Our gait laboratory studies how an artificial knee can follow the wearer's own hip.
We need a powered above-knee prosthesis leg, from thigh connection to foot, as an open research prototype.

1. Quantity: five a year. A small machine shop with three-axis mills and a lathe makes them, and one fitter assembles them. There is no money for moulds or dies. Middle price: sound function comes before the last saving.
2. Use: wearers of 48 to 76 kg, walking at 0.5 to 0.7 m/s on level, dry indoor floors. The leg must bear 824 N, also on the toes with the shank leaning 20 degrees forward.
3. Knee: it bends from straight to 90 degrees under power, with a peak of 43 N m at every angle, and turns at up to 240 degrees a second.
4. The first load of each step must reach the drive softly, and we must be able to set this for each wearer.
5. If the supply fails, the knee must hold 43 N m at any angle by itself. A helper must then be able to free it without tools, and straighten it with no more than 50 N at the foot.
6. Size: knee axis 400 to 415 mm above the floor; at most 135 mm from the knee axis to the upper end. From the leg's midline, at most 45 mm toward the other leg and 95 mm outward. Foot at most 245 mm long and 70 mm wide.
7. Mass: at most 3.5 kg, without battery and thigh socket.
8. Connections: our thigh socket bolts to bare 20 x 20 mm slotted aluminium profile, slot 5. Our 24 V belt pack gives 20 A at peak on a motor rail, and has a separate control rail. The hip angle arrives by RS-485.
9. The leg must measure its knee angle and the load between shank and foot.
10. We must be able to reach, move and replace every unit with hand tools.

---

**What a step asks of the leg**

1. **Toe-off sizes the shank.** I place the 824 N near the toe, 146 mm ahead of the shank. With the shank leaning 20 degrees, that is 774 N along the leg and 282 N backward. At the top of the ankle fitting, 105 mm above the toe, the moment is 774 × 0.146 − 282 × 0.105 = 83 N m.

2. **The knee needs force at 90 degrees and speed in mid-swing.** Whatever lever I choose must give 43 N m where it is shortest and 240 degrees a second where it is longest.

**A drive behind the shank**

3. **A screw and crank, not a gearmotor on the knee axis.** The motor with its brake is 88 mm long. Laid across the knee from the fork's outer face, 30 mm off the midline, it would reach 118 mm before any gear is added, and the limit is 95. So the motor stands behind the shank, and a ball screw works a crank on the thigh hub, 31.5 mm behind the knee axis and 22 above it.

4. **Lead 2 mm, belt 40:24.** The brushed motor gives 0.12 N m rated and 0.55 at 20 A. At 85 per cent efficiency the peak is 0.55 × 40/24 × 2π × 0.85 / 0.002 = 2,448 N; I count on 2,440. The lever is 33 mm straight, 39 at most and 17.8 at 90 degrees with the drive's lower end pressed down, so the least peak is 43 N m. A 4 mm lead would halve this to 22. At 8,270 rpm the screw moves 165 mm/s, and 165/39 is 242 degrees a second.

5. **The nut turns and the screw slides.** The belt turns the nut between two 71902 angular contact bearings, one for each direction of thrust. The crank's ear stands 11 mm ahead of the screw, so the force between the end pivots crosses the screw between the middles of two bronze guide bushes. These keep side load off the balls. Below the end block the offset still bends the screw: 2,440 N × 8.3 mm over 76 mm³ is 266 MPa, which hardened bearing steel bears, as it yields above 1,000.

6. **Two 5 mm side plates carry the drive.** Nut support and motor mounts stand between them with tabs in windows, so that the tabs take the downward thrust. The pull that bends the knee lifts the top block instead, and its four M2.5 screws carry 610 N each. A milled cover with 2 mm walls is screwed to the plates behind the top block, because a bare belt can catch fingers where it runs onto its pulleys.

**Softening the step**

7. **The drive's lower end hangs on a rocker.** Two tension springs of 113 N each hold it against the shank. Their lever on the rocker is 13.5 mm and the drive's is 22.5, so it yields at 226 × 13.5 / 22.5 = 136 N, or 5 N m at a slightly bent knee. It swings 10 degrees, which lets a straight knee give about 7. Near the end it squeezes a rubber pad, and then lands on two metal ledges. A fixed lower pivot would be simpler, but would pass each heel strike straight to the nut's balls.

8. **The springs' upper block slides 8 mm on the shank.** Two nuts draw it up and one screw locks it. That is the wearer's setting.

**Holding without power**

9. **Two brakes, because neither is enough.** A ball screw drives backward. The motor's 0.4 N m brake holds at least 1,880 N in the screw, which is 33 N m at 90 degrees. A geared brake on the knee axis adds 15 N m. Together they hold 48 there and 76 straight. A hand lever releases the motor's brake and latches. The knee brake has a lever of its own at the front, which springs back when let go. Without it, that brake's 38 N at the foot and up to 15 N for the weight of a seated wearer's shank, foot and shoe would make 53 N, and the limit is 50.

**Shank, knee and foot**

10. **The shank is the same 20 mm profile as the thigh connection.** A 30 x 2 tube would lower the toe-off stress to 76 MPa. But it has no slots, and here they take the nuts of the sliding block and the fittings, and the load cell's lead. The profile's section modulus is about 743 mm³: 83 N m gives 112 MPa, plus 4 in compression, where 6061-T6 yields at 240.

11. **Fork, hub and crank are 7075.** The hub turns on a 12 mm shaft in composite bushes. Rubber buffers meet it at both ends of the bend, and 1.2 degrees further metal lies flat on metal.

12. **A bought single-point load cell joins ankle and sole.** It is rated 150 kg and measures the foot's load without a separate frame. The sole is a leaf of phenolic laminate, fixed only at the heel.

**Sensing and wiring**

13. **A magnet and a sensor board face each other on the knee axis,** on two arms outside the knee brake.

14. **Driver and control boards sit inside the side plates.** The motor bridge gives its heat to a plate through a gap pad. Both brakes run from the control rail, so they close when it is cut. The tether and the leads from knee and foot form one harness on the inner side, with a service loop between shank and drive.

**Making five a year**

- Milled from bar or plate: fork, hub, thigh plate, ankle adapter, shank socket, collar, spring block, lower bracket, rocker, side plates with their cross pieces, motor plate, belt cover, end block and cap, sensor arms and sole. Inside corners get cutter radii, and bores that must line up within a piece are cut in one set-up.
- Turned: knee shaft, pins, nut sleeve, thrust ring, spacers and guide bushes.
- Laser-cut: heel plate, sensor vanes and rubber pads.
- Sawn: shank and thigh stub.
- Coiled: the two springs. Etched and soldered: the three circuit boards.
- Bought: motor with brake, knee brake, ball screw, belt, pulleys, load cell, bearings, bushes and screws.

**Assembly and service**

1. Screw the load cell to the sole. Bond and screw the shank into the ankle adapter, and fit it to the cell.
2. Lay the cell's lead in its slot. Slide on the lower bracket, spring block and collar.
3. Fit shank socket and fork. Set in the hub, slide in the shaft and pin it.
4. Fit the knee brake, thigh plate and sensor arms.
5. Pin the rocker, and hook in the springs with the block down.
6. Build the drive aside, tension the belt and screw on its cover, then pin the drive to crank and rocker; plug in the leads before the second pin.
7. Draw up the springs, zero the angle sensor and sweep the bend at low current.

For service the drive comes off at its two end pins. An M4 screw draws each out through a sleeve, the lower one after its two clips, and a clamp presses it back. The belt's cover comes off with four screws. Shank, ankle adapter and lower bracket stay bonded together, and so do thigh stub and thigh plate. The rocker stays on its bonded pin.

**Check against the brief**

The crank pin's higher place, a plug for the tether at its board, the 12 A limit near straight with its second safeguard, and a finger guard, all asked for below, are not in the model that follows yet. All four must be in it before its release.

- Five a year, no moulds or dies: met. Price: not costed; the bought units and the shop's hours are still to be priced.
- 824 N at toe-off: the shank bears it at 116 MPa, of 240 at yield, and the sole at 25, where phenolic laminate breaks at about 100; the supplier must confirm that the load cell bears it so far off its centre. If the motor also pushes with 43 N m, the shank above the lower bracket sees 62 + 61 = 123 N m, or about 170 MPa.
- 0 to 90 degrees: met. 43 N m at every angle: just reached by calculation at 90 degrees, with nothing left for friction in the pivots, so in practice missed. The crank pin must sit higher on the hub, as far from the knee axis as now, for a longer lever there and a shorter one near straight, with the hub's slot and the end block cut back so that they still clear each other; the pin's place is to be worked out and the peak to be tested. 240 degrees a second: 242 by calculation; to be tested.
- Walking at 0.5 to 0.7 m/s: a swing to 65 degrees and back takes 130 / 240 = 0.54 s at full speed, of the 0.8 s that this pace allows; pace and motor heating to be tested.
- Soft, adjustable first load: the rocker yields at 5 N m, or less with the block lowered, and is near its end at 7; whether that is soft enough is to be tested.
- Holding 43 N m without power: met by calculation, 48 at the worst angle. Straightening by hand, with both brakes released: the weight of a seated wearer's shank, foot and shoe takes up to 6 N m / 0.4 m = 15 N. That leaves 50 - 15 = 35 N for the drive's friction, which is to be tested.
- Knee axis at 407 mm (400 to 415), upper end at 120 (at most 135): met. Widths about 38 inward (45) and 85 outward (95): met. Foot about 220 x 62 (245 x 70): met.
- Mass: estimated at 2.7 to 3.1 kg, of 3.5 allowed; to be weighed.
- Profile (71 mm of stub above the thigh plate, three faces free), 24 V pack (motor cut off beyond 20 A, control rail apart) and RS-485 (a pair in the tether): met. Knee angle and foot load: both measured.
- Hand tools: missed in part. Most units are screwed on, and a screw draws out the drive's two end pins. Their holes are only 0.01 mm under size; at 0.02 the pins would have to be pressed out. But the tether is soldered to its board, and some joints of the profiles are bonded, as is the rocker's pin in its bracket. The tether needs a plug at its board. A place for one that carries 20 A is to be worked out, because the drive's front comes so close to the shank. Will the laboratory replace each bonded profile with its fittings as one unit, the shank's with the rocker?
- Belt: covered above, behind and at the sides, where it runs onto its pulleys. The front of the nut's pulley stays bare.

Weak spots, and what stays open:

- Full motor current against the straight stop at toe-off would bring the shank to about its yield. In the last 10 degrees the controller must therefore keep the motor to 12 A. That is 48 N m at the stop, and about 180 MPa in the shank, which relies on this limit. It isn't in the model yet: the driver board cuts off only beyond 20 A. A second limit, independent of the software, must be added, and the 12 A worked out again for the higher crank pin.
- Without motor load the shank takes a set at about 1,700 N, so there is no running or jumping.
- The knee is too slow for a normal walking pace, and at 90 degrees it helps the wearer up but does not lift him alone.
- The supplier must still confirm that the nut bearings bear the peak thrust.
- The springs' hooks are highly stressed, with 680 to 920 MPa in bending as the rocker swings. Their fatigue life is to be worked out, and the hooks bent to a smaller radius, which shortens the pull's lever, if it falls short.
- The leg does not stand firmly by itself.
- Fingers can still be caught between the drive and the shank, where the nut's pulley is bare. At 90 degrees this gap is 2 mm, which leaves no room for a cover. A flexible guard round drive and shank must close it off from outside; its shape is to be worked out.

design.py (build123d, millimetres) builds the pieces and their assembly, and ends with product, the parts list, where each made piece names the folder of its shop programs. Its other words: bodies: what moves as one, the first standing still; joins: how the copies of a body hold; joints: a tree, each at 0 in the pose drawn; after: joints that move first; holds_by: the pair that keeps a setting, or hand, or load; stops: copies that meet at the end of a range; loops: pins that close a linkage; couples: gears, screws, belts and cables; springs: their two ends; cables: drawn only; order: each copy with the way it comes from, and how far; show: about six seconds of the product at work; bends: pressed aside as the other moves; in_place: wound, tied or threaded where it sits; yearly: how many are made in a year; spec: the ratings, loads, sizes and flows of such a product; drives: what moves each axis; tools: tool points with their payload; unit: two parts of one bought reducer or screw; tolerances: datums, sizes and fits that matter, by piece. Part 1 of 4:

FILE: design.py
"""Powered above-knee prosthesis: a motor turns a ball nut, whose screw works a crank on the thigh hub."""

import math
from collections import namedtuple

from build123d import *

# x points to the toe, y to the other leg, z up. Sizes of shank and foot count from the knee axis.

KNEE_Z = 407  # knee axis above the floor
BEND, FULL_BEND = 78, 90
LEAD_IN = 0.4  # chamfer on bores and shaft ends
RUN = 0.04  # play of a pin in its bush
TIGHT = 0.01  # interference of a bearing's seat; the holes of the drive's two end pins are this much under size
PIN_GRIP = 0.02  # holes of the m6 dowels are reamed this much under size

# Metric screws: pitch, clearance hole, counterbore, ISO 4762 key
PITCH = {2: 0.4, 2.5: 0.45, 3: 0.5, 4: 0.7, 5: 0.8, 6: 1}
CLEAR = {2: 2.4, 2.5: 2.9, 3: 3.4, 4: 4.5, 5: 5.5, 6: 6.6}
HEAD = {2: 3.8, 2.5: 4.5, 3: 5.5, 4: 7, 5: 8.5, 6: 10}
COUNTERBORE = {3: 6, 4: 8, 5: 10, 6: 11}
KEY = {2: 1.5, 2.5: 2, 3: 2.5, 4: 3, 5: 4, 6: 5}
BUTTON = {2.5: (4.7, 1.4, 1.5), 3: (5.7, 1.65, 2), 4: (7.6, 2.2, 2.5)}  # ISO 7380: head diameter, height, key
HEXAGON = {3: (5.5, 2), 4: (7, 2.8)}  # ISO 4017: across flats, height
WASHER_BORE, WASHER_D, WASHER_T = 4.3, 9, 0.8  # ISO 7089 M4
SUNK_HEAD = 2.24  # ISO 10642: head diameter over thread diameter

# Slotted profile 20 x 20, slot 5, core for M5, in the high-strength grade: toe-off bends the shank to 116 MPa of the 240 at which it yields
PROFILE, PROFILE_CORNER, CORE = 20, 1.5, 4.2
SLOT_W, SLOT_LIP, SLOT_DEPTH, SLOT_INNER_W, SLOT_SIDE = 5.2, 1.8, 6.35, 11.5, 1.4
SLOT_FLOOR = PROFILE / 2 - SLOT_DEPTH
SOCKET_W, SOCKET_CORNER = 20.2, 3.2  # what takes the profile
SOCKET_LEAD_IN, SOCKET_MOUTH_CORNER = 0.5, 2.5
RELIEF_D, RELIEF_AT = 4, 8.3  # drilled corners of the sockets
ANKLE_GRUB_L, STOP_GRUB_L = 10, 6  # M4 set screws that bear on a slot's floor
SLOT_NUT_L, SLOT_NUT_W, SLOT_NUT_H, SLOT_NUT_EDGE, SLOT_NUT_NECK, SLOT_NUT_RIB, SLOT_NUT_END = 11.5, 8, 3.7, 2.4, 4.8, 0.8, 4
CROSS_PIN = 5
SHANK_TOP, SHANK_FOOT = -39, -325
CORE_THREAD = 19

# Load cell, and its M6 holes at 106 x 15
CELL_L, CELL_W, CELL_H = 125, 38, 24
CELL_X, CELL_TOP = 29.5, -357
CELL_FOOT = CELL_TOP - CELL_H
CELL_HOLES, CELL_THREAD = [(53, -7.5), (53, 7.5), (38.5, 0)], 16
LOBE_D, LOBE_PITCH, LOBE_SLOT = 15, 20, 3
CELL_SEAM_X, CELL_SEAM = -27, 0.8

# Sole
SOLE_HEEL, SOLE_PAD_END = -34, 5
SOLE_TOP = [(30, -384.5), (72, -389.5), (115, -391.5), (140, -389.5), (165, -383), (188, -373)]
SOLE_TOE = [(188, -379), (172, -389), (146, -400.5)]
SOLE_BALL, SOLE_ARCH, SOLE_STRIKE, SOLE_HEEL_FOOT = (102, -KNEE_Z), (24, -404.5), (-10, -KNEE_Z), (SOLE_HEEL, -403)
SOLE_HEEL_FLAT = (-22, -KNEE_Z)
SOLE_HEEL_W, SOLE_WAIST, SOLE_INNER, SOLE_OUTER = 38, (-12, 25), (120, 34), (120, -28)
SOLE_TOE_PLAN = [(156, -24), (176, -10), (185, 11), (178, 27), (152, 33)]
SPLIT_Y, SPLIT_W = 3, 1.5
SPLIT_END, SPLIT_SAW_D = (87.5, -360), 100  # the split runs out in the arc of its saw
SOLE_SLEEVE_BORE, SOLE_SLEEVE_D, SOLE_SLEEVE_L, SOLE_PLAY = 6.4, 9, 11, 0.2
SOLE_NIP = 0.1  # the laminate stands proud of its sleeves, so that the heel plate clamps it before it lands on them
SOLE_LAND = SOLE_SLEEVE_L + SOLE_NIP
HEEL_PLATE_R, HEEL_PLATE_T = 7, 3

# Ankle adapter
ANKLE_W, ANKLE_TOP, ANKLE_SCREW_Z = 28, -295, -304.5
ANKLE_NECK_Z, ANKLE_INSTEP, ANKLE_TOE = -311, (41, -334), (90, -347.5)
ANKLE_PAD_X, ANKLE_HEEL, ANKLE_BACK_Z = 58, (-21, -334.5), -316
ANKLE_SEAT, ANKLE_CORE_SEAT = CELL_TOP + 5, SHANK_FOOT - 8

# Buffers of knee and rocker: rubber of 90 Shore A, which gives a fifth at most before metal lies on metal
PAD_L, PAD_W, PAD_T, PAD_CORNER = 4.5, 19, 3, 0.5
PAD_PROUD, PAD_BED_L, PAD_BED_W, PAD_BED_CORNER, PAD_NOTCH_CORNER = 0.5, 6.6, 22.5, 3.2, 1.6
PAD_X, KNEE_GIVE = 19.5, 1.2  # place of the extension buffer; degrees past either end of the bend at which hub and fork lie flat on each other
ROCKER_PAD_Z, RETURN_SQUEEZE = 7.5, 0.1
HEEL_PAD_W, HEEL_PAD_T, HEEL_SQUEEZE, HEEL_BED_W = 6, 2, 0.4, 7

# Fittings on the shank
FITTING_X = 13  # front and rear faces
COLLAR_TOP, COLLAR_H, COLLAR_FLAT = -133, 10, 4
BLOCK_TOP, BLOCK_H, BLOCK_W = -163, 20, 40
BLOCK_TRAVEL = 8  # downward, to soften the springs
DRAW_X, DRAW_Y, DRAW_STUD_L, DRAW_GRIP = -3.5, 13.4, 50, 6  # M3 studs in the block's roof, with nuts on the collar's ears
POCKET_W, POCKET_ROOF, POCKET_CORNER, POCKET_WEB_Y = 15, 2.5, 2.2, 15.7
NOTCH_D, NOTCH_L, NOTCH_Z, NOTCH_PITCH, NOTCHES = 1.5, 4, -9.5, 2.7, 4
NOTCH_X = (10, FITTING_X + NOTCH_D / 6)  # a row of holes in each front leg, and one in its edge
CHEEK_SEAM_Y, SEAM_W, SEAM_DEPTH = 14.5, 1, 0.3
BRACKET_W, BRACKET_H, BRACKET_SCREW_PITCH, BRACKET_CORNER = 28, 20, 11, 1.5
ROCKER_X, ROCKER_Z, ROCKER_PIN = -21.5, -231, 8
LEDGE_X, LEDGE_H, LEDGE_CORNER = -FITTING_X - HEEL_PAD_T + HEEL_SQUEEZE, 4.5, 2.2  # the rocker's heel lands on two ledges beside its buffer

# Rocker, from its pin
PIVOT = (-21.5, 21)  # lower pivot of the drive
PIVOT_PIN = 8
E_CLIP_GROOVE, E_CLIP_D, E_CLIP_T, E_CLIP_MOUTH, E_CLIP_PLAY = 7, 14, 0.9, 6, 0.05  # DIN 6799, inside each side plate
ROCKER_W, ROCKER_EYE, ROCKER_SWING = 17.8, 7.5, 10
ROCKER_NOSE_Z, ROCKER_NOSE_H, ROCKER_HEEL_Z = 11.5, 2.5, (-9.8, -5)
ROCKER_CORNER = 2.2
BUSH_WALL, BUSH_FLANGE_T, ROCKER_BUSH, CRANK_BUSH = 1, 1, (7.5, 15), (4.8, 12)  # length and flange
SPACER_D = 12
SPRING_EYE, SPRING_EYE_R, SPRING_PIN = (-5, 17), 7, 7
SPRING_POST = (1.5, -8.2)  # from the spring block's top
SPRING_Y, SPRING_WIRE, SPRING_COILS, SPRING_STRETCH = 17.5, 2.3, 11, 7
SPRING_OD = 14  # its hooks are bent over more than twice the wire
HOOK_NECK, HOOK_GROOVE, POST_HEAD, POST_HEAD_H, POST_THREAD_L = 4, 3, 7, 1.7, 5

# Shank socket and knee fork
FORK_W, FORK_GAP, FORK_FOOT, FORK_FLOOR, FORK_REAR = 60, 40, -26, -21, -9
CHEEK_D, FORK_BLEND, FORK_POCKET_CORNER = 42, 4.5, 5.5
LIP_TOP, LIP_REAR, LIP_FRONT, LIP_BELLY, LIP_FOOT_X = -12.5, 15, 26, (25.4, -19.5), 23.5
SOCKET_FOOT, SOCKET_SQUARE, SOCKET_WAIST, SOCKET_WAIST_W, SOCKET_FLANGE, SOCKET_BLEND = -68, 28, -43, 37, -32, 10
SOCKET_SCREW_Z, SOCKET_SEAT_Y = (-44.5, -56.5), 12.3
SOCKET_CORE_SEAT = SHANK_TOP + 7
FORK_SUNK_SCREW, FORK_CHEEK_SCREW, FORK_CHEEK_SEAT = (1, 13), (11, 24), -30

# Knee shaft, its composite bushes and its thrust washers
KNEE_SHAFT, KNEE_BUSH_L, THRUST_WASHER_D, THRUST_WASHER_T = 12, 8, 24, 1.5
SHAFT_STEP, SHAFT_NEAR, SHAFT_END_D = -28, -50, 10
SHAFT_HEAD_D, SHAFT_HEAD_H, SHAFT_HEAD_ROOM, SHAFT_SLOT_W, SHAFT_SLOT_DEPTH = 15, 1.9, 16, 1.5, 1  # its slot lies in line with the cross hole
CHEEK_RECESS = (FORK_W - FORK_GAP) / 2 - KNEE_BUSH_L
KNEE_PIN, KNEE_PIN_L, DRAW_THREAD_L = 6, 20, 6  # ISO 8735
KEY_W, KEY_L, KEY_DEPTH, KEY_Y = 3, 16, 1.8, -40  # DIN 6885

# Thigh, upright
CRANK, CRANK_PIN, CRANK_EYE = (-31.5, 22), 6, 7
HUB_W, HUB_R, HUB_TOP, HUB_FRONT, HUB_BLEND = 30, 14, CRANK[1] + CRANK_EYE, 26, 4.5
HUB_NOSE_X, HUB_THROAT, HUB_BROW_Z = 24.5, (21, -1), 15
HUB_NOSE_LAND, HUB_NOSE_BLEND, HUB_SLOT_X, HUB_SLOT_CORNER = 4, 4, -22, 3.2
SIDE_PLAY = 0.05
THIGH_PLATE_W, THIGH_PLATE_TOP, THIGH_BOSS_CORNER, THIGH_BOSS_TOP, THIGH_END = 39, 37.5, 2, 49, 120
BROW_HOLE_Y, BROW_HOLE_GRIP = (-11, -5.5), 4  # two spare M3 threads in the plate's front
THIGH_SCREW_Z, THIGH_FOOT = 44, 24
SPIGOT_W, SPIGOT_CORNER, SPIGOT_FOOT = 25, 6, 19  # the stub's socket reaches down into the hub
LUG_X, LUG_W, LUG_SCREW_Z, LUG_FOOT, LUG_CORNER, LUG_SEAM_Z = 17.5, 9.5, 19, 14, 3.5, 25
LUG_HOLE = 4.1  # close on its M4 screw, which carries the knee's torque in shear
THIGH_PLATE_REAR = -LUG_X - LUG_W / 2
FLUTE_X, FLUTE_DEPTH = (6, 16), 0.8  # two hollows in each side of the plate; the near ones start beside the sensor arm's foot

# Knee brake, from the fork's face outward
BRAKE_FLANGE, BRAKE_RING_END, BRAKE_END, BRAKE_RING_D = 7, 37, 41, 43.5
BRAKE_HUB_D, BRAKE_CORE_D, BRAKE_STUB_D, BRAKE_STUB_END, BRAKE_PCD = 19, 23, 4, 44, 32
BRAKE_GROOVE, BRAKE_SPIGOT_D, BRAKE_SPIGOT, BRAKE_COLLAR_D, BRAKE_PILOT_D = (10.5, 12.5), 39, 3, 9, 24
BRAKE_SEAT, BRAKE_RIM_D, BRAKE_RIM_STEP = BRAKE_END - 3, 39.5, 1.5
BRAKE_LEVER_D, BRAKE_LEVER_L, BRAKE_LEVER_Z = 5, 16, 22  # its hand release, at the front, clear of both sensor arms

# Knee angle sensor
ARM_W, ARM_R, ARM_T, ARM_FOOT_T = 17, 22.5, 4, 3
ARM_SCREW_X, ARM_END_SCREW_X, ARM_FOOT_EDGE = 2.5, 5.5, 2.7
ARM_DOWEL, ARM_DOWEL_L, ARM_DOWEL_X, VANE_DOWEL_X = 2, 6, 6, 2  # they set sensor and magnet on the knee axis
SHANK_ARM_SCREW_R, THIGH_ARM_SCREW_R = 29.4, 33.5
SHANK_ARM_END, THIGH_ARM_END = -72, -79.5
VANE_T, VANE_HUB_R, VANE_BASE_R, VANE_BASE_W, VANE_CORNER = 3, 5.5, 27, 19, 1.5
VANE_WINDOW, SENSOR_BOARD_WINDOW, VANE_WINDOW_CORNER = (5, 21, 12), (5, 18.5, 10), 1.2  # from, to, width
MAGNET_D, MAGNET_H, GLUE_GAP = 6, 3, 0.05
SENSOR_BOARD_T, SENSOR_BOARD_HOLE, VANE_SCREW_GRIP = 1, 2.1, 6

# Drive, from its lower pivot, with z along the screw
SCREW_X, EAR_OFFSET = 10, 11
PLATE_T, PLATE_GAP, PLATE_EYE = 5, 46, 12
PLATE_OUT = PLATE_GAP / 2 + PLATE_T
PLATE_TOP, PLATE_FRONT, PLATE_FRONT_Z, PLATE_REAR, PLATE_REAR_Z = 127, 23, 60, -26, (62, 99)
TOP_BLOCK_L, TOP_BLOCK_H, TOP_BLOCK_BOSS, TOP_BLOCK_PILOT, TOP_SCREW_PITCH = 26, 7.5, 31, 2, 8
TOP_RECESS_L, TOP_RECESS_W, TOP_RECESS_Y, TOP_RECESS_DEPTH, TOP_BLOCK_CORNER = 15, 4, 20.5, 1, 1
GRID, GRID_PITCH = (-2, 53.5), 11.7  # M3 mounting grid
UPPER_GRID, UPPER_GRID_PITCH, TOP_HOLES_Z = (5, 109.7), (9.6, 6.4), 121.5
Window = namedtuple("Window", "x z w h pitch")  # a tab's place and size, and the distance between its two screws
SUPPORT = Window(SCREW_X, 80.5, 10, 7, 17)
UPPER_MOUNT = Window(-13, 96, 6.5, 6, 13.5)
LOWER_MOUNT = Window(-6.8, 18, 6.5, 6, 12.6)
WINDOW_CORNER = 1.1
TAB_PLAY, TAB_EDGE, CROSS_BLEND = 0.06, 3, 3.2
SUPPORT_BOSS, SUPPORT_EDGE = 31, 0.6  # the boss leaves a wall round its bearing
NUT_BEARING, NUT_BEARING_D, NUT_BEARING_W, NUT_RACE_D, BEARING_SHOULDER_D = 15, 28, 7, 18.9, 25  # 71902
GUIDE_L, GUIDE_INSIDE, GUIDE_FLANGE_D, GUIDE_RELIEF, GUIDE_PLAY = 12, 6.5, 27.6, 0.2, 0.05  # two bushes keep side load and tilt off the ball nut
SUPPORT_TOP, TOP_BLOCK_FOOT = 89.5, PLATE_TOP - TOP_BLOCK_PILOT
SLEEVE_D, SLEEVE_BORE = 17.8, 12.5
SLEEVE_COLLAR_D, SLEEVE_COLLAR_H, SLEEVE_FLATS = 25, 2.5, 22  # a shoulder for the pulley, with flats for a spanner
NUT_D, NUT_FOOT, NUT_TOP, NOSE_D, NOSE_L, NOSE_PITCH = 22, 104, 123, 14, 7, 1
THRUST_RING_D, THRUST_RING_LAP, THRUST_RING_STEP = 28, 4.5, 0.5
SHIM_D, SHIM_T = 21, 0.5  # DIN 988; its thickness is picked to leave the bearings no end play
SCREW_D, SCREW_THREAD_L = 10, 131
SCREW_LEAD, BALL_GROOVE, JOURNAL_L = 2, 0.6, 16

# Screw end block, from the crank pin
END_BLOCK_L, END_BLOCK_W, END_BLOCK_TOP, END_BLOCK_FOOT, END_BLOCK_SPLIT = 24, 16, -11, -30, 0.4
EAR_R, EAR_W, EAR_PLAY = 8, 8, 0.2
EAR_SLOT = EAR_W + 2 * BUSH_FLANGE_T + EAR_PLAY
CLAMP_SCREW_X, CLAMP_SCREW_Z, CROSS_SCREW_Z = 9, (-15.5, -25.5), -19.5

# Motor, with a holding brake on its rear end
MOTOR_D, MOTOR_L, MOTOR_SEAM, MOTOR_PILOT_D, MOTOR_PILOT_H, MOTOR_PCD = 32, 72, 34, 16, 2, 26
MOTOR_FACE = UPPER_MOUNT.z + UPPER_MOUNT.h / 2
MOTOR_FOOT = MOTOR_FACE - MOTOR_L
MOTOR_SHAFT, MOTOR_SHAFT_L, MOTOR_STUB, MOTOR_STUB_L = 6, 22, 4, 30
MOTOR_BRAKE_L, MOTOR_CAP_D, MOTOR_CAP_L, MOTOR_OUTLET_ANGLE, MOTOR_OUTLET_D = 16, 26, 4, 35, 3.8  # its leads leave by the cap
RELEASE_HUB_D, RELEASE_T, RELEASE_REACH, RELEASE_FIN, RELEASE_THROW = 12, 1.5, 15.5, (8, 2.5, 9), 60  # the brake's hand release, with its thumb fin
MOUNT_D, MOUNT_PLAY, BELT_TAKE_UP = 36, 0.2, 1
MOTOR_PLATE_D, MOTOR_PLATE_T, MOTOR_PLATE_BAR, TENSION_SCREW_Y = 35, 4, 13, 19

# Belt and pulleys, HTD 3M
BELT_PITCH, BELT_W, BELT_TEETH, BELT_CENTRES = 3, 9, 57, 36.7
BELT_BACK, BELT_LAND = 0.8, 0.38
BELT_TOOTH = [(0.35, 1.15), (0.65, 0.94), (0.85, 0.55), (1, 0)]  # half a tooth: along the belt, depth
Pulley = namedtuple("Pulley", "teeth flange hub bore")
NUT_PULLEY, MOTOR_PULLEY = Pulley(40, 42, 32, NUT_D), Pulley(24, 28, 14, MOTOR_SHAFT)
PULLEY_HUB_L, PULLEY_FLANGE_T, PULLEY_FACE, PULLEY_GROOVE, PULLEY_GRUB_L = 6.5, 1.2, 10.3, (2.1, 1.84, 1.28), 4
DRIVE_FLAT, DRIVE_FLAT_L = 0.5, 6  # on motor shaft and ball nut, under a set screw
BELT_Z = NUT_FOOT + PULLEY_HUB_L + PULLEY_FLANGE_T + PULLEY_FACE / 2
MOTOR_X = SCREW_X - BELT_CENTRES

# Belt cover, behind the top block
COVER_T, COVER_FOOT, COVER_ROOF_X, COVER_FRONT, COVER_SHOULDER, COVER_R, COVER_CORNER = 2, 104.5, -6.5, 2, -25, 16, 3.2

# Boards inside the side plates
BOARD_W, BOARD_L, BOARD_T, BOARD_CORNER, BOARD_HOLE, BOARD_STANDOFF = 33, 44, 1.6, 2, 3.2, 3
DRIVER_HOLES, CONTROL_HOLES = [(s * GRID_PITCH, s * GRID_PITCH) for s in (-1, 1)], [(0, s * GRID_PITCH) for s in (-1, 1)]
TETHER_END, TIE_HOLE, TIE_HOLE_D, TIE_W, TIE_T, TIE_HEAD = (10.5, 19), (13, 16.25), 2.8, 2.5, 1, 4  # the tether is soldered in and tied down
TETHER_HOLES, TETHER_HOLE_D = [(5.7, 14.6), (5.7, 20)], 1.6  # for its two thick cores
MOTOR_SOCKET_X, ENCODER_SOCKET_X = 9.8, -9.5  # at their lower edges
DRIVER_LINK_Y, CONTROL_LINK_Y, CELL_SOCKET_Y, ANGLE_SOCKET_Y, BRAKE_SOCKET_Y = -1.5, -8.5, 2.6, 10.3, 16.9  # at their front edges
POWER_SOCKET_H, POWER_PITCH, POWER_PLUG_L, EDGE_SOCKET_H, EDGE_PLUG_L = 2.6, 5, 13, 1.5, 2  # XT30 and JST SH
GAP_PAD, GAP_PAD_AT = (16, 12), (-3.2, 4)  # behind the bridge

# Cables and their clips
TETHER_D, MOTOR_LEAD_D, SIGNAL_D, SENSOR_LEAD_D = 4.5, 1.8, 2, 1.5
HARNESS_D = 7  # the tether and the leads of brake, angle sensor and load cell, taped together
CLIP_W, CLIP_T, CLIP_REACH, SHANK_CLIP_Z, THIGH_CLIP_Z = 9.5, 1.2, 10, -93, 85
HARNESS_REACH, DRIVE_CLIP_LEAN = 9, 25
PLUG_L, PLUG_W, PLUG_T, PLUG_Z, PLUG_LATCH = 16, 13.5, 5.2, 102, (4, 1.2, 8)
BRAKE_OUTLET_ANGLE, BRAKE_OUTLET_Z, CELL_OUTLET_X, OUTLET_D, OUTLET_H = 235, 12, -15, 5, 1


def turned(point, angle):
    """A point (x, z) turned about y, the way that the knee bends."""
    c, s = math.cos(math.radians(angle)), math.sin(math.radians(angle))
    return point[0] * c - point[1] * s, point[0] * s + point[1] * c


def drive_pose(bend, swing=0):
    """Backward tilt of the drive, and the crank pin's height along it."""
    crank, pivot = turned(CRANK, bend), turned(PIVOT, swing)
    x, z = crank[0] - ROCKER_X - pivot[0], crank[1] - ROCKER_Z - pivot[1]
    reach = math.sqrt(x * x + z * z - (SCREW_X + EAR_OFFSET) ** 2)
    return math.degrees(math.atan2(SCREW_X + EAR_OFFSET, reach) - math.atan2(x, z)), reach


TILT, REACH = drive_pose(BEND)
SPRING_RUN = Vector(SPRING_POST[0] - ROCKER_X - SPRING_EYE[0], 0, BLOCK_TOP + SPRING_POST[1] - ROCKER_Z - SPRING_EYE[1])
HOOK_REACH = (HOOK_NECK + SPRING_WIRE) / 2
SPRING_L = SPRING_RUN.length + 2 * HOOK_REACH
UP, DOWN, FRONT, REAR, FAR, NEAR = (0, 0, 1), (0, 0, -1), (1, 0, 0), (-1, 0, 0), (0, 1, 0), (0, -1, 0)
SIDES = (-1, 1)
ON_FLOOR = (Align.CENTER, Align.CENTER, Align.MIN)


# ---------------------------------------------------------------- features

Eye = namedtuple("Eye", "x y r")


def contour(*nodes):
    """A face within an anticlockwise outline of corners (x, y), rounded corners (x, y, r) and Eyes that it runs round."""
    discs = [(Vector(n[0], n[1]), n.r if isinstance(n, Eye) else 0) for n in nodes]
    runs = []
    for (a, ra), (b, rb) in zip(discs, discs[1:] + discs[:1]):
        normal = (b - a).normalized().rotate(Axis.Z, -math.degrees(math.acos((ra - rb) / (b - a).length)))
        runs.append((a + normal * ra, b + normal * rb))
    edges = []
    for before, run, (_, radius) in zip(runs[-1:] + runs, runs, discs):
        if radius:
            edges.append(Edge.make_tangent_arc(before[1], before[1] - before[0], run[0]))
        edges.append(Edge.make_line(*run))
    face = Face(Wire(edges))
    for node in nodes:
        if len(node) == 3 and not isinstance(node, Eye):
            face = face.fillet_2d(node[2], [face.vertices().sort_by_distance(node[:2])[0]])
    return face


def corners(sketch, *points):
    """The corners of a sketch that lie nearest to the points."""
    return [sketch.vertices().sort_by_distance(p)[0] for p in points]


def at(x, y, z, out=UP):
    """A place on a face, whose z points out of the work."""
    return Plane((x, y, z), z_dir=out).location


def side(y):
    """The sketch plane of the side view, at y; it faces the near side."""
    return Plane.XZ.offset(-y)


def spun(*points):
    """A solid of revolution about z, from points (radius, z)."""
    return Solid.revolve(Face(Wire.make_polygon([(r, 0, z) for r, z in points])), 360, Axis.Z)


def cut(places, tool):
    with Locations(*places):
        add(tool, mode=Mode.SUBTRACT)


def bore(places, d, depth, lead=0.0):
    """Flat-bottomed or through holes, with a lead-in."""
    mouth = [(d / 2 + lead, 0), (d / 2, -lead)] if lead else [(d / 2, 0)]
    cut(places, spun((0, 0), *mouth, (d / 2, -depth), (0, -depth)))


def tapped(places, d, grip):
    """Blind threads for screws that enter by grip: tapped two pitches further, and drilled two more."""
    core, thread = (d - PITCH[d]) / 2, grip + 2 * PITCH[d]
    drilled = thread + 2 * PITCH[d]
    cut(places, spun((0, 0), (d / 2, 0), (d / 2, -thread), (core, -thread), (core, -drilled), (0, -drilled - core * math.tan(math.radians(20)))))


def counterbored(seats, d, above, below):
    """Holes for cap screws, from the faces that their heads bear on."""
    cut(seats, spun((0, above), (COUNTERBORE[d] / 2, above), (COUNTERBORE[d] / 2, 0), (CLEAR[d] / 2, 0), (CLEAR[d] / 2, -below), (0, -below)))


def countersunk(places, d, depth):
    bore(places, CLEAR[d], depth, (SUNK_HEAD * d - CLEAR[d]) / 2)


def socket(mouth, end):
    """The square room for the profile, from the face by which it enters."""
    inward = UP if end > mouth else DOWN
    with BuildSketch(Plane.XY.offset(mouth)) as room:
        RectangleRounded(SOCKET_W, SOCKET_W, SOCKET_CORNER)
        with GridLocations(2 * RELIEF_AT, 2 * RELIEF_AT, 2, 2):
            Circle(RELIEF_D / 2)
    extrude(room.sketch, amount=abs(end - mouth), dir=inward, mode=Mode.SUBTRACT)
    square_lead_in(mouth, inward, SOCKET_W, SOCKET_MOUTH_CORNER)


def square_lead_in(z, inward, width, corner):
    with BuildSketch(Plane((0, 0, z), x_dir=FRONT, z_dir=inward)) as mouth:
        RectangleRounded(width + 2 * SOCKET_LEAD_IN, width + 2 * SOCKET_LEAD_IN, corner)
    extrude(mouth.sketch, amount=SOCKET_LEAD_IN, taper=45, mode=Mode.SUBTRACT)


def tab_screws(window, y):
    return [at(window.x + s * window.pitch / 2, y, window.z, (0, math.copysign(1, y), 0)) for s in SIDES]


def tabs(window):
    """The two tabs of a piece that stands between the side plates, and the threads beside them."""
    with BuildSketch(Plane.XZ) as section:
        with Locations((window.x, window.z)):
            RectangleRounded(window.w - TAB_PLAY, window.h - TAB_PLAY, WINDOW_CORNER)
    bar = extrude(section.sketch, amount=PLATE_OUT, both=True, mode=Mode.PRIVATE)
    add(bar.solid().chamfer(LEAD_IN, None, bar.faces().filter_by(Axis.Y).edges()))
    tapped([p for s in SIDES for p in tab_screws(window, s * PLATE_GAP / 2)], 3, 10 - PLATE_T)


def vane_face(start, end, width):
    """A sensor vane's outline, with a three-cornered window."""
    outline = contour(Eye(0, 0, VANE_HUB_R), (-VANE_BASE_W / 2, -ARM_R, VANE_CORNER), (-VANE_BASE_W / 2, -VANE_BASE_R, VANE_CORNER),
                      (VANE_BASE_W / 2, -VANE_BASE_R, VANE_CORNER), (VANE_BASE_W / 2, -ARM_R, VANE_CORNER))
    window = contour((0, -start, VANE_WINDOW_CORNER), (-width / 2, -end, VANE_WINDOW_CORNER), (width / 2, -end, VANE_WINDOW_CORNER))
    return Face(outline.outer_wire(), [window.outer_wire()])


def four_on(pcd):
    return [turned((pcd / 2, 0), 45 + 90 * k) for k in range(4)]


# Places that a hole and its screw share
SOLE_SCREWS = [at(CELL_X - x, y, CELL_FOOT - SOLE_LAND, DOWN) for x, y in CELL_HOLES]
ANKLE_SCREWS = [at(CELL_X + x, y, ANKLE_SEAT) for x, y in CELL_HOLES]
ANKLE_CORE_SCREW, SOCKET_CORE_SCREW = at(0, 0, ANKLE_CORE_SEAT, DOWN), at(0, 0, SOCKET_CORE_SEAT)
SOCKET_SCREWS = [at(0, s * SOCKET_SEAT_Y, z, (0, s, 0)) for s in SIDES for z in SOCKET_SCREW_Z]
FORK_SUNK_SCREWS = [at(FORK_SUNK_SCREW[0], s * FORK_SUNK_SCREW[1], FORK_FLOOR) for s in SIDES]
FORK_CHEEK_SCREWS = [at(FORK_CHEEK_SCREW[0], s * FORK_CHEEK_SCREW[1], FORK_CHEEK_SEAT, DOWN) for s in SIDES]
LUG_SCREWS = [at(k * LUG_X, s * THIGH_PLATE_W / 2, LUG_SCREW_Z, (0, s, 0)) for s in SIDES for k in SIDES]
THIGH_SCREW, THIGH_CORE_SCREW = at(-SOCKET_SQUARE / 2, 0, THIGH_SCREW_Z, REAR), at(0, 0, SPIGOT_FOOT, DOWN)
BRACKET_SCREWS = [at(FITTING_X, 0, s * BRACKET_SCREW_PITCH / 2, FRONT) for s in SIDES]
COLLAR_PIN, BLOCK_SCREW = at(FITTING_X, 0, -COLLAR_H / 2, FRONT), at(-FITTING_X, 0, SPRING_POST[1], REAR)
DRAW_STUDS = [at(DRAW_X, s * DRAW_Y, 0) for s in SIDES]
SPRING_POSTS = [at(SPRING_POST[0], s * POCKET_WEB_Y, SPRING_POST[1], (0, s, 0)) for s in SIDES]
TOP_SCREWS = [(SCREW_X + k * TOP_SCREW_PITCH / 2, s * (PLATE_OUT - PLATE_T / 2)) for s in SIDES for k in SIDES]
CLAMP_SCREWS = [(-EAR_OFFSET + s * CLAMP_SCREW_X, z) for s in SIDES for z in CLAMP_SCREW_Z] + [(-EAR_OFFSET, CROSS_SCREW_Z)]
VANE_SCREWS, VANE_DOWELS = [[(s * x, -ARM_R - ARM_T / 2) for s in SIDES] for x in (ARM_END_SCREW_X, VANE_DOWEL_X)]
SHANK_DOWELS = [at(s * ARM_DOWEL_X, -FORK_W / 2, -SHANK_ARM_SCREW_R, NEAR) for s in SIDES]
THIGH_DOWELS = [at(s * ARM_DOWEL_X, -THIGH_PLATE_W / 2, THIGH_ARM_SCREW_R, NEAR) for s in SIDES]
BROW_HOLES = [at(HUB_FRONT, y, THIGH_ARM_SCREW_R, FRONT) for y in BROW_HOLE_Y]
TENSION_SCREWS = [(UPPER_MOUNT.x, s * TENSION_SCREW_Y) for s in SIDES]
SHANK_ARM_L, THIGH_ARM_L = -FORK_W / 2 - SHANK_ARM_END, -THIGH_PLATE_W / 2 - THIGH_ARM_END
PLATE_GRID = [(GRID[0] + i * GRID_PITCH, GRID[1] + k * GRID_PITCH) for i in (-1, 0, 1) for k in (-1, 0, 1)]
PLATE_GRID += [(UPPER_GRID[0] + i * UPPER_GRID_PITCH[0], UPPER_GRID[1] + k * UPPER_GRID_PITCH[1]) for i in (-1, 0, 1) for k in (-1, 0, 1)]
PLATE_GRID += [(SCREW_X + s * SUPPORT.pitch / 2, TOP_HOLES_Z) for s in SIDES]
COVER_SCREWS = [at(UPPER_GRID[0] - UPPER_GRID_PITCH[0], s * (PLATE_OUT + SIDE_PLAY + COVER_T), UPPER_GRID[1] + k * UPPER_GRID_PITCH[1], (0, s, 0)) for s in SIDES for k in (0, 1)]


# ---------------------------------------------------------------- foot and shank

def heel_face(r):
    """A three-lobed face round the sole's screws."""
    return contour(*[Eye(CELL_X - x, y, r) for x, y in CELL_HOLES[::-1]])


def make_heel_plate():
    """Spreads the pull of the three screws over the laminate"""
    with BuildPart() as plate:
        with BuildSketch():
            add(heel_face(HEEL_PLATE_R))
            with Locations(*[(CELL_X - x, y) for x, y in CELL_HOLES]):
                Circle(CLEAR[6] / 2, mode=Mode.SUBTRACT)
        extrude(amount=HEEL_PLATE_T)
    return plate.part


def make_sole():
    with BuildPart() as sole:
        with BuildSketch(Plane.XZ):
            with BuildLine():
                Line((SOLE_HEEL, CELL_FOOT), (SOLE_PAD_END, CELL_FOOT))
                Spline((SOLE_PAD_END, CELL_FOOT), *SOLE_TOP)
                Line(SOLE_TOP[-1], SOLE_TOE[0])
                Spline(*SOLE_TOE, SOLE_BALL, tangents=((-1, -0.7), (-1, 0)))
                Spline(SOLE_BALL, SOLE_ARCH, tangents=((-1, 0), (-1, 0)))
                Spline(SOLE_ARCH, SOLE_STRIKE, tangents=((-1, 0), (-1, 0)))
                Line(SOLE_STRIKE, SOLE_HEEL_FLAT)
                TangentArc(SOLE_HEEL_FLAT, SOLE_HEEL_FOOT, tangent=(-1, 0))
                Line(SOLE_HEEL_FOOT, (SOLE_HEEL, CELL_FOOT))
            make_face()
        extrude(amount=SOLE_INNER[1] + 5, both=True)
        with BuildSketch(Plane.XY.offset(-KNEE_Z - 1)):
            with BuildLine():
                Polyline(SOLE_INNER, SOLE_WAIST, (SOLE_HEEL, SOLE_HEEL_W / 2), (SOLE_HEEL, -SOLE_HEEL_W / 2), (SOLE_WAIST[0], -SOLE_WAIST[1]), SOLE_OUTER)
                Spline(SOLE_OUTER, *SOLE_TOE_PLAN, SOLE_INNER, tangents=((1, 0), (-1, 0)))
            make_face()
        extrude(amount=2 * CELL_H, mode=Mode.INTERSECT)
        with BuildSketch(side(SPLIT_Y)):  # split toe
            with Locations(SPLIT_END):
                Circle(SPLIT_SAW_D / 2)
                Rectangle(CELL_L, SPLIT_SAW_D, align=(Align.MIN, Align.CENTER))
        extrude(amount=SPLIT_W / 2, both=True, mode=Mode.SUBTRACT)
        bore(SOLE_SCREWS, SOLE_SLEEVE_D + SOLE_PLAY, SOLE_LAND)  # steel sleeves limit the squeeze
        extrude(Plane.XY.offset(CELL_FOOT - SOLE_LAND) * heel_face(HEEL_PLATE_R + SOLE_PLAY), amount=CELL_H, dir=DOWN, mode=Mode.SUBTRACT)
    return sole.part


def make_load_cell():
    with BuildPart() as cell:
        Box(CELL_L, CELL_W, CELL_H)
        with BuildSketch(Plane.XZ):
            with GridLocations(LOBE_PITCH, 0, 2, 1):
                Circle(LOBE_D / 2)
            Rectangle(LOBE_PITCH, LOBE_SLOT)
            with Locations((CELL_SEAM_X, CELL_H / 2)):  # edge of the gauges' potting
                Rectangle(CELL_SEAM, CELL_SEAM)
        extrude(amount=CELL_W, both=True, mode=Mode.SUBTRACT)
        bore([at(s * x, y, s * CELL_H / 2, (0, 0, s)) for s in SIDES for x, y in CELL_HOLES], 6, CELL_THREAD)
        with Locations(at(CELL_OUTLET_X - CELL_X, CELL_W / 2, 0, FAR)):
            Cylinder(OUTLET_D / 2, 2 * OUTLET_H)
    return cell.part


def make_ankle_adapter():
    half = ANKLE_W / 2
    with BuildPart() as ankle:
        with BuildSketch(Plane.XZ) as outline:
            with BuildLine():
                Polyline((half, ANKLE_NECK_Z), (half, ANKLE_TOP), (-half, ANKLE_TOP), (-half, ANKLE_BACK_Z), ANKLE_HEEL, (ANKLE_PAD_X, CELL_TOP), (ANKLE_TOE[0], CELL_TOP), ANKLE_TOE)
                ThreePointArc(ANKLE_TOE, ANKLE_INSTEP, (half, ANKLE_NECK_Z))
            make_face()
            fillet(corners(outline, (half, ANKLE_NECK_Z), (-half, ANKLE_BACK_Z)), 15)
            fillet(corners(outline, ANKLE_HEEL, ANKLE_TOE), 3)
        extrude(amount=half, both=True)
        socket(ANKLE_TOP, SHANK_FOOT)
        bore([at(0, half, ANKLE_SCREW_Z, FAR)], 4, ANKLE_W)  # M4
        counterbored(ANKLE_SCREWS, 6, 15, ANKLE_SEAT - CELL_TOP)
        counterbored([ANKLE_CORE_SCREW], 5, 15, SHANK_FOOT - ANKLE_CORE_SEAT)
    return ankle.part


def profile_section():
    """Aluminium profile 20 x 20, slot 5."""
    lip = PROFILE / 2 - SLOT_LIP
    half = [(PROFILE, SLOT_W / 2), (lip, SLOT_W / 2), (lip, SLOT_INNER_W / 2), (lip - SLOT_SIDE, SLOT_INNER_W / 2), (SLOT_FLOOR, SLOT_W / 2)]
    with BuildSketch() as section:
        RectangleRounded(PROFILE, PROFILE, PROFILE_CORNER)
        with PolarLocations(0, 4):
            Polygon(*half, *[(x, -y) for x, y in half[::-1]], align=None, mode=Mode.SUBTRACT)
        Circle(CORE / 2, mode=Mode.SUBTRACT)
    return section.sketch


def make_shank():
    length = SHANK_TOP - SHANK_FOOT
    section = profile_section()
    with BuildPart() as shank:
        extrude(section, amount=length)
        bore([at(0, 0, 0, DOWN), at(0, 0, length)], 5, CORE_THREAD)  # M5
        bore([at(0, PROFILE / 2, ROCKER_Z - SHANK_FOOT, FAR), at(PROFILE / 2, 0, COLLAR_TOP - COLLAR_H / 2 - SHANK_FOOT, FRONT)], CROSS_PIN, PROFILE)
    return shank.part


def make_collar():
    """Abutment of the two nuts that draw the spring block up."""
    with BuildPart() as collar:
        with BuildSketch():
            half = [(FITTING_X, FITTING_X), (COLLAR_FLAT / 2, BLOCK_W / 2), (-COLLAR_FLAT / 2, BLOCK_W / 2), (-FITTING_X, FITTING_X)]
            Polygon(*half, *[(-x, -y) for x, y in half], align=None)
        extrude(amount=-COLLAR_H)
        socket(-COLLAR_H, 0)
        bore([COLLAR_PIN], CROSS_PIN - PIN_GRIP, 2 * FITTING_X)
        bore(DRAW_STUDS, CLEAR[3], COLLAR_H)
    return collar.part


def make_spring_block():
    x, z = turned(SPRING_EYE, ROCKER_SWING)
    along = (SPRING_RUN + Vector(SPRING_EYE[0] - x, 0, SPRING_EYE[1] - z - BLOCK_TRAVEL)).normalized()  # a spring at its flattest
    slope, room, web = along.Z / along.X, SPRING_OD / 2 + 1, POST_HEAD / 2 + 1.5
    spring_side = lambda x: (x, SPRING_POST[1] + room / along.X + (x - SPRING_POST[0]) * slope)
    web_edge = lambda x: (x, SPRING_POST[1] - web / along.Z - (x - SPRING_POST[0]) / slope)
    half, below = POCKET_W / 2, -BLOCK_H - 5
    mouth = [spring_side(-half), spring_side(-FITTING_X - 1), (-FITTING_X - 1, below), (half, below)]
    pocket = contour((half, -POCKET_ROOF, POCKET_CORNER), (-half, -POCKET_ROOF, POCKET_CORNER), *mouth)
    shoulder = spring_side(SPRING_POST[0] - web * along.X - room * along.Z)
    passage = contour((*web_edge(half), POCKET_CORNER), (*shoulder, POCKET_CORNER), *mouth[1:])
    with BuildPart() as block:
        with BuildSketch():
            Rectangle(2 * FITTING_X, BLOCK_W)
        extrude(amount=-BLOCK_H)
        socket(-BLOCK_H, 0)
        for s in SIDES:  # a pocket for each spring, with a web for its post
            extrude(side(s * POCKET_WEB_Y) * pocket, amount=BLOCK_W / 2, dir=(0, s, 0), mode=Mode.SUBTRACT)
            extrude(side(s * PROFILE / 2) * passage, amount=BLOCK_W / 2, dir=(0, s, 0), mode=Mode.SUBTRACT)
            bore([at(x, s * BLOCK_W / 2, NOTCH_Z - k * NOTCH_PITCH, (0, s, 0)) for x in NOTCH_X for k in range(NOTCHES)], NOTCH_D, NOTCH_L)
        with Locations(*[(FITTING_X, s * CHEEK_SEAM_Y, 0) for s in SIDES]):  # seams of the cheeks
            Box(2 * SEAM_DEPTH, SEAM_W, 2 * BLOCK_H, mode=Mode.SUBTRACT)
        bore(SPRING_POSTS, 4, POCKET_WEB_Y)  # M4
        bore(DRAW_STUDS, 3, BLOCK_H)  # M3
        bore([BLOCK_SCREW], CLEAR[4], FITTING_X)
    return block.part


def make_lower_bracket():
    half = BRACKET_H / 2
    outline = contour((FITTING_X, -half), (FITTING_X, half), Eye(ROCKER_X, 0, half))
    with BuildPart() as bracket:
        extrude(Plane.XZ * outline, amount=BRACKET_W / 2, both=True)
        fillet(bracket.edges().filter_by(Axis.Z).group_by(Axis.X)[-1], BRACKET_CORNER)
        socket(-half, half)
        with BuildSketch(Plane.XY.offset(-half)):  # gap for the rocker
            with Locations((-FITTING_X, 0)):
                Rectangle(2 * BRACKET_H, PROFILE, align=(Align.MAX, Align.CENTER))
        extrude(amount=BRACKET_H, mode=Mode.SUBTRACT)
        with BuildSketch(Plane.YZ.offset(-FITTING_X)):  # ledges for the heel, in line with the profile's solid corners, and its buffer's bed between them
            Rectangle(PROFILE, BRACKET_H)
            with Locations((0, LEDGE_H - half)):
                RectangleRounded(PROFILE, BRACKET_H, LEDGE_CORNER, align=(Align.CENTER, Align.MIN), mode=Mode.SUBTRACT)
            Rectangle(HEEL_BED_W, BRACKET_H, mode=Mode.SUBTRACT)
        extrude(amount=LEDGE_X + FITTING_X)
        bore([at(ROCKER_X, -BRACKET_W / 2, 0, NEAR)], ROCKER_PIN - RUN - PIN_GRIP, BRACKET_W, LEAD_IN)
        bore([at(0, -BRACKET_W / 2, 0, NEAR)], CROSS_PIN - PIN_GRIP, BRACKET_W, LEAD_IN)
        countersunk(BRACKET_SCREWS, 3, FITTING_X)
    return bracket.part


def make_rocker():
    nose, buffer = -PROFILE / 2 - ROCKER_X, -FITTING_X - PAD_T - ROCKER_X
    heel = [turned((LEDGE_X - ROCKER_X, z), -ROCKER_SWING) for z in ROCKER_HEEL_Z]  # lies flat on the bracket's ledges at full swing
    breast = [(buffer + RETURN_SQUEEZE, z, ROCKER_CORNER) for z in (ROCKER_PAD_Z - PAD_L / 2, ROCKER_NOSE_Z)]  # meets its buffer before the nose lands
    outline = contour(Eye(0, 0, ROCKER_EYE), heel[0], (*heel[1], ROCKER_CORNER), Eye(0, 0, ROCKER_EYE), *breast, (nose, ROCKER_NOSE_Z), (nose, ROCKER_NOSE_Z + ROCKER_NOSE_H),
                      (SPRING_EYE[0] + SPRING_EYE_R + 0.5, SPRING_EYE[1] + 1, ROCKER_CORNER), Eye(*SPRING_EYE, SPRING_EYE_R), Eye(*PIVOT, ROCKER_EYE))
    with BuildPart() as rocker:
        extrude(Plane.XZ * outline, amount=ROCKER_W / 2, both=True)
        for (x, z), d, lead in (((0, 0), ROCKER_PIN + 2 * BUSH_WALL, BUSH_WALL), (PIVOT, PIVOT_PIN - RUN - TIGHT, LEAD_IN), (SPRING_EYE, SPRING_PIN, LEAD_IN)):
            for s in SIDES:
                bore([at(x, s * ROCKER_W / 2, z, (0, s, 0))], d, ROCKER_W, lead)
    return rocker.part


def plain_pin(d, length):
    """A pin that runs in bushes of this size, from its middle."""
    with BuildPart() as pin:
        Cylinder((d - RUN) / 2, length)
        chamfer(pin.edges().filter_by(GeomType.CIRCLE), LEAD_IN)
    return pin.part


E_CLIP_Y, E_CLIP_SLOT = PLATE_GAP / 2 - 2 * E_CLIP_PLAY - E_CLIP_T, E_CLIP_T + E_CLIP_PLAY


def make_pivot_pin():
    """Pressed lightly into the rocker; two clips keep it between the side plates. A screw in its near end draws it out."""
    with BuildPart() as pin:
        add(plain_pin(PIVOT_PIN, 2 * PLATE_OUT))
        tapped([at(0, 0, -PLATE_OUT, DOWN)], 4, DRAW_THREAD_L)
        cut([at(0, 0, s * E_CLIP_Y, (0, 0, s)) for s in SIDES], spun((E_CLIP_GROOVE / 2, 0), (PIVOT_PIN, 0), (PIVOT_PIN, E_CLIP_SLOT), (E_CLIP_GROOVE / 2, E_CLIP_SLOT)))
    return pin.part


def make_rocker_pin():
    return plain_pin(ROCKER_PIN, BRACKET_W)


SPRING_PIN_END = SPRING_Y + HOOK_GROOVE / 2 + POST_HEAD_H


def make_spring_pin():
    r, inner, outer = SPRING_PIN / 2 + TIGHT, SPRING_Y - HOOK_GROOVE / 2, SPRING_Y + HOOK_GROOVE / 2
    half = [(r, inner), (HOOK_NECK / 2, inner), (HOOK_NECK / 2, outer), (r, outer), (r, SPRING_PIN_END - LEAD_IN), (r - LEAD_IN, SPRING_PIN_END), (0, SPRING_PIN_END)]
    with BuildPart() as pin:
        add(spun(*half, *[(x, -z) for x, z in half[::-1]]))
    return pin.part


SPACER_L, SPACER_BORE = E_CLIP_Y - ROCKER_W / 2 - 0.1, PIVOT_PIN + 0.1


def make_pivot_spacer():
    with BuildPart() as spacer:
        Cylinder(SPACER_D / 2, SPACER_L, align=ON_FLOOR)
        chamfer(spacer.edges().filter_by(GeomType.CIRCLE), LEAD_IN)
        Hole(SPACER_BORE / 2)
    return spacer.part

def make_spring():
    r, wire = (SPRING_OD - SPRING_WIRE) / 2, SPRING_WIRE / 2
    body = SPRING_L - 4 * r
    with BuildPart() as hook:  # from the spring's middle
        with BuildLine(Plane.XZ) as loop:
            Line((r, (body - wire) / 2), (r, body / 2 + r))
            CenterArc((0, body / 2 + r), r, 0, 225)
        with BuildSketch(Plane(loop.wire() @ 0, z_dir=loop.wire() % 0)):
            Circle(wire - 0.05)
        sweep(path=loop.wire())
        split(bisect_by=Plane.XY.offset(SPRING_L / 2 + 0.2), keep=Keep.BOTTOM)  # flat at the back
    with BuildPart() as spring:
        with BuildLine() as coil:
            Helix(body / SPRING_COILS, body, r, center=(0, 0, 2 * r))
        with BuildSketch(Plane(coil.line @ 0, z_dir=coil.line % 0)):
            Circle(wire)
        sweep(path=coil.line, is_frenet=True)
        for turn in (0, 180):
            with Locations(Location((0, 0, SPRING_L / 2), (turn, 0, 0))):
                add(hook.part)
    return spring.part


# ---------------------------------------------------------------- knee

def make_shank_socket():
    half = SOCKET_SQUARE / 2
    flank = contour((-half, SOCKET_FOOT), (half, SOCKET_FOOT), (half, SOCKET_WAIST + 1, SOCKET_BLEND), (LIP_FOOT_X, FORK_FOOT), (FORK_REAR, FORK_FOOT),
                    (FORK_REAR, SOCKET_FLANGE, SOCKET_BLEND), (-half, SOCKET_WAIST, SOCKET_BLEND))
    flare = [(half, SOCKET_FOOT), (SOCKET_WAIST_W / 2, SOCKET_WAIST, SOCKET_BLEND), (FORK_W / 2, SOCKET_FLANGE), (FORK_W / 2, FORK_FOOT)]
    front = contour(*flare, *[(-y, *rest) for y, *rest in flare[::-1]])
    with BuildPart() as shank_socket:
        extrude(Plane.XZ * flank, amount=FORK_W / 2, both=True)
        extrude(Plane.YZ * front, amount=FORK_W / 2, both=True, mode=Mode.INTERSECT)
        socket(SOCKET_FOOT, SHANK_TOP)
        counterbored(SOCKET_SCREWS, 4, 10, SOCKET_SEAT_Y)
        counterbored(FORK_CHEEK_SCREWS, 4, 15, FORK_FOOT - FORK_CHEEK_SEAT)
        counterbored([SOCKET_CORE_SCREW], 5, 10, SOCKET_CORE_SEAT - SHANK_TOP)
        tapped([Pos(0, 0, FORK_FOOT - FORK_FLOOR) * p for p in FORK_SUNK_SCREWS], 5, 12 - (FORK_FLOOR - FORK_FOOT))
        tapped([at(s * ARM_SCREW_X, -FORK_W / 2, -SHANK_ARM_SCREW_R, NEAR) for s in SIDES], 2.5, 8 - ARM_FOOT_T)
        bore(SHANK_DOWELS, ARM_DOWEL, ARM_DOWEL_L / 2)
    return shank_socket.part


def make_knee_fork():
    r = CHEEK_D / 2
    with BuildPart() as fork:
        with BuildSketch(Plane.XZ) as outline:
            with BuildLine():
                Polyline((LIP_FRONT, LIP_TOP), (FORK_REAR, LIP_TOP), (FORK_REAR, FORK_FOOT), (LIP_FOOT_X, FORK_FOOT))
                ThreePointArc((LIP_FOOT_X, FORK_FOOT), LIP_BELLY, (LIP_FRONT, LIP_TOP))
            make_face()
            Circle(r)
            fillet(corners(outline, (math.sqrt(r * r - LIP_TOP ** 2), LIP_TOP), (FORK_REAR, -math.sqrt(r * r - FORK_REAR ** 2))), FORK_BLEND)
        extrude(amount=FORK_W / 2, both=True)
        with Locations((0, 0, LIP_TOP)):  # gap for the thigh hub
            Box(2 * CHEEK_D, FORK_GAP, CHEEK_D, align=ON_FLOOR, mode=Mode.SUBTRACT)
        with BuildSketch(Plane.XY.offset(FORK_FLOOR)):
            with Locations((LIP_REAR, 0)):
                RectangleRounded(2 * CHEEK_D, FORK_GAP, FORK_POCKET_CORNER, align=(Align.MAX, Align.CENTER))
        extrude(amount=CHEEK_D, mode=Mode.SUBTRACT)
        with BuildSketch(Plane.XY.offset(LIP_TOP)):  # bed of the extension buffer, with room for it to bulge
            with Locations((PAD_X, 0)):
                RectangleRounded(PAD_BED_L, PAD_BED_W, PAD_BED_CORNER)
        extrude(amount=PAD_PROUD - PAD_T, mode=Mode.SUBTRACT)
        with BuildSketch(Plane.XY.offset(FORK_FOOT)):  # notch for the flexion buffer
            with Locations((FORK_REAR, 0)):
                RectangleRounded(2 * (PAD_T - PAD_PROUD), PAD_BED_W, PAD_NOTCH_CORNER)
        extrude(amount=FORK_FLOOR - FORK_FOOT, mode=Mode.SUBTRACT)
        for s, room in zip(SIDES, (BRAKE_PILOT_D, SHAFT_HEAD_ROOM)):  # recesses for the brake's pilot and the shaft's head, and the bushes' seats
            bore([at(0, s * FORK_W / 2, 0, (0, s, 0))], room, CHEEK_RECESS, LEAD_IN)
            bore([at(0, s * (FORK_W / 2 - CHEEK_RECESS), 0, (0, s, 0))], KNEE_SHAFT + 2 * BUSH_WALL, KNEE_BUSH_L, LEAD_IN)
        bore([at(x, -FORK_W / 2, z, NEAR) for x, z in four_on(BRAKE_PCD)], 3, (FORK_W - FORK_GAP) / 2)  # M3
        countersunk(FORK_SUNK_SCREWS, 5, FORK_FLOOR - FORK_FOOT)
        tapped([Pos(0, 0, FORK_FOOT - FORK_CHEEK_SEAT) * p for p in FORK_CHEEK_SCREWS], 4, 10 - (FORK_FOOT - FORK_CHEEK_SEAT))
    return fork.part


def rubber_pad(width, thickness):
    with BuildPart() as pad:
        with BuildSketch():
            RectangleRounded(PAD_L, width, PAD_CORNER)
        extrude(amount=thickness)
    return pad.part


def make_stop_pad():
    return rubber_pad(PAD_W, PAD_T)


def make_heel_pad():
    return rubber_pad(HEEL_PAD_W, HEEL_PAD_T)


HUB_BOSS_Y, WASHER_SEAT_Y = FORK_GAP / 2 - 0.5, FORK_GAP / 2 - SIDE_PLAY - THRUST_WASHER_T
SPIGOT_ROOM, SPIGOT_FLOOR = SPIGOT_W + 2 * SIDE_PLAY, SPIGOT_FOOT - 0.2


def make_thigh_hub():
    land = [turned((FORK_REAR, z), -FULL_BEND - KNEE_GIVE) for z in (FORK_FOOT, -HUB_R / 2)]  # the face that ends the bend
    root, nose = [turned((x, LIP_TOP), KNEE_GIVE) for x in (0, HUB_NOSE_X)]
    body = contour((HUB_FRONT, HUB_TOP), Eye(*CRANK, CRANK_EYE), *land, root, nose, (nose[0], nose[1] + HUB_NOSE_LAND, HUB_NOSE_BLEND), (*HUB_THROAT, 10), (HUB_FRONT, HUB_BROW_Z, 30))
    with BuildPart() as hub:
        with BuildSketch(Plane.XZ) as outline:
            add(body)
            Circle(HUB_R)
            fillet(corners(outline, (-HUB_R, -FORK_REAR), (HUB_R / 2, LIP_TOP)), HUB_BLEND)
        extrude(amount=HUB_W / 2, both=True)
        with Locations(Plane.XZ):
            Cylinder(HUB_R, 2 * HUB_BOSS_Y)
        with BuildSketch(Plane.XY.offset(HUB_TOP)):  # pocket for the thigh plate's spigot
            RectangleRounded(SPIGOT_ROOM, SPIGOT_ROOM, SPIGOT_CORNER)
        extrude(amount=SPIGOT_FLOOR - HUB_TOP, mode=Mode.SUBTRACT)
        square_lead_in(HUB_TOP, DOWN, SPIGOT_ROOM, SPIGOT_CORNER + SOCKET_LEAD_IN)
        with BuildSketch():  # slot for the end block's ear
            with Locations((HUB_SLOT_X, 0)):
                RectangleRounded(HUB_W, EAR_SLOT, HUB_SLOT_CORNER, align=(Align.MAX, Align.CENTER))
        extrude(amount=HUB_TOP, mode=Mode.SUBTRACT)
        for s in SIDES:
            bore([at(0, s * HUB_BOSS_Y, 0, (0, s, 0))], THRUST_WASHER_D + 2 * GLUE_GAP, HUB_BOSS_Y - WASHER_SEAT_Y)
            bore([at(0, s * WASHER_SEAT_Y, 0, (0, s, 0))], KNEE_SHAFT, FORK_GAP, LEAD_IN)
            bore([at(CRANK[0], s * HUB_W / 2, CRANK[1], (0, s, 0))], CRANK_PIN - TIGHT, HUB_W, LEAD_IN)
        bore([at(0, 0, SPIGOT_FLOOR)], COUNTERBORE[5], SPIGOT_FLOOR - KNEE_PIN_L / 2)  # room for the core screw's head
        bore([at(0, 0, KNEE_PIN_L / 2)], KNEE_PIN - PIN_GRIP, KNEE_PIN_L + 0.5, LEAD_IN)  # cross pin
        tapped([p * Pos(0, 0, (HUB_W - THIGH_PLATE_W) / 2) for p in LUG_SCREWS], 4, 12 - (THIGH_PLATE_W - HUB_W) / 2)
    return hub.part


SHAFT_FAR = FORK_W / 2
SHAFT_NECK = SHAFT_FAR - SHAFT_HEAD_H


def make_knee_shaft():
    """It slides in up to its head, and is turned by its slot until the cross pin enters."""
    r, end, head = (KNEE_SHAFT - RUN) / 2, SHAFT_END_D / 2, SHAFT_HEAD_D / 2
    with BuildPart() as shaft:
        add(spun((0, SHAFT_NEAR), (end - LEAD_IN, SHAFT_NEAR), (end, SHAFT_NEAR + LEAD_IN), (end, SHAFT_STEP), (r - LEAD_IN, SHAFT_STEP), (r, SHAFT_STEP + LEAD_IN),
                 (r, SHAFT_NECK), (head, SHAFT_NECK), (head, SHAFT_FAR - LEAD_IN), (head - LEAD_IN, SHAFT_FAR), (0, SHAFT_FAR)))
        with Locations((0, 0, SHAFT_FAR)):
            Box(SHAFT_HEAD_ROOM, SHAFT_SLOT_W, 2 * SHAFT_SLOT_DEPTH, mode=Mode.SUBTRACT)
        with BuildSketch(Plane.YZ.offset(end - KEY_DEPTH)):  # keyway
            with Locations((0, KEY_Y)):
                SlotOverall(KEY_L, KEY_W - 2 * TIGHT, rotation=90)
        extrude(amount=KEY_W, mode=Mode.SUBTRACT)
        bore([at(KNEE_SHAFT, 0, 0, FRONT)], KNEE_PIN + PIN_GRIP, 2 * KNEE_SHAFT)
    return shaft.part
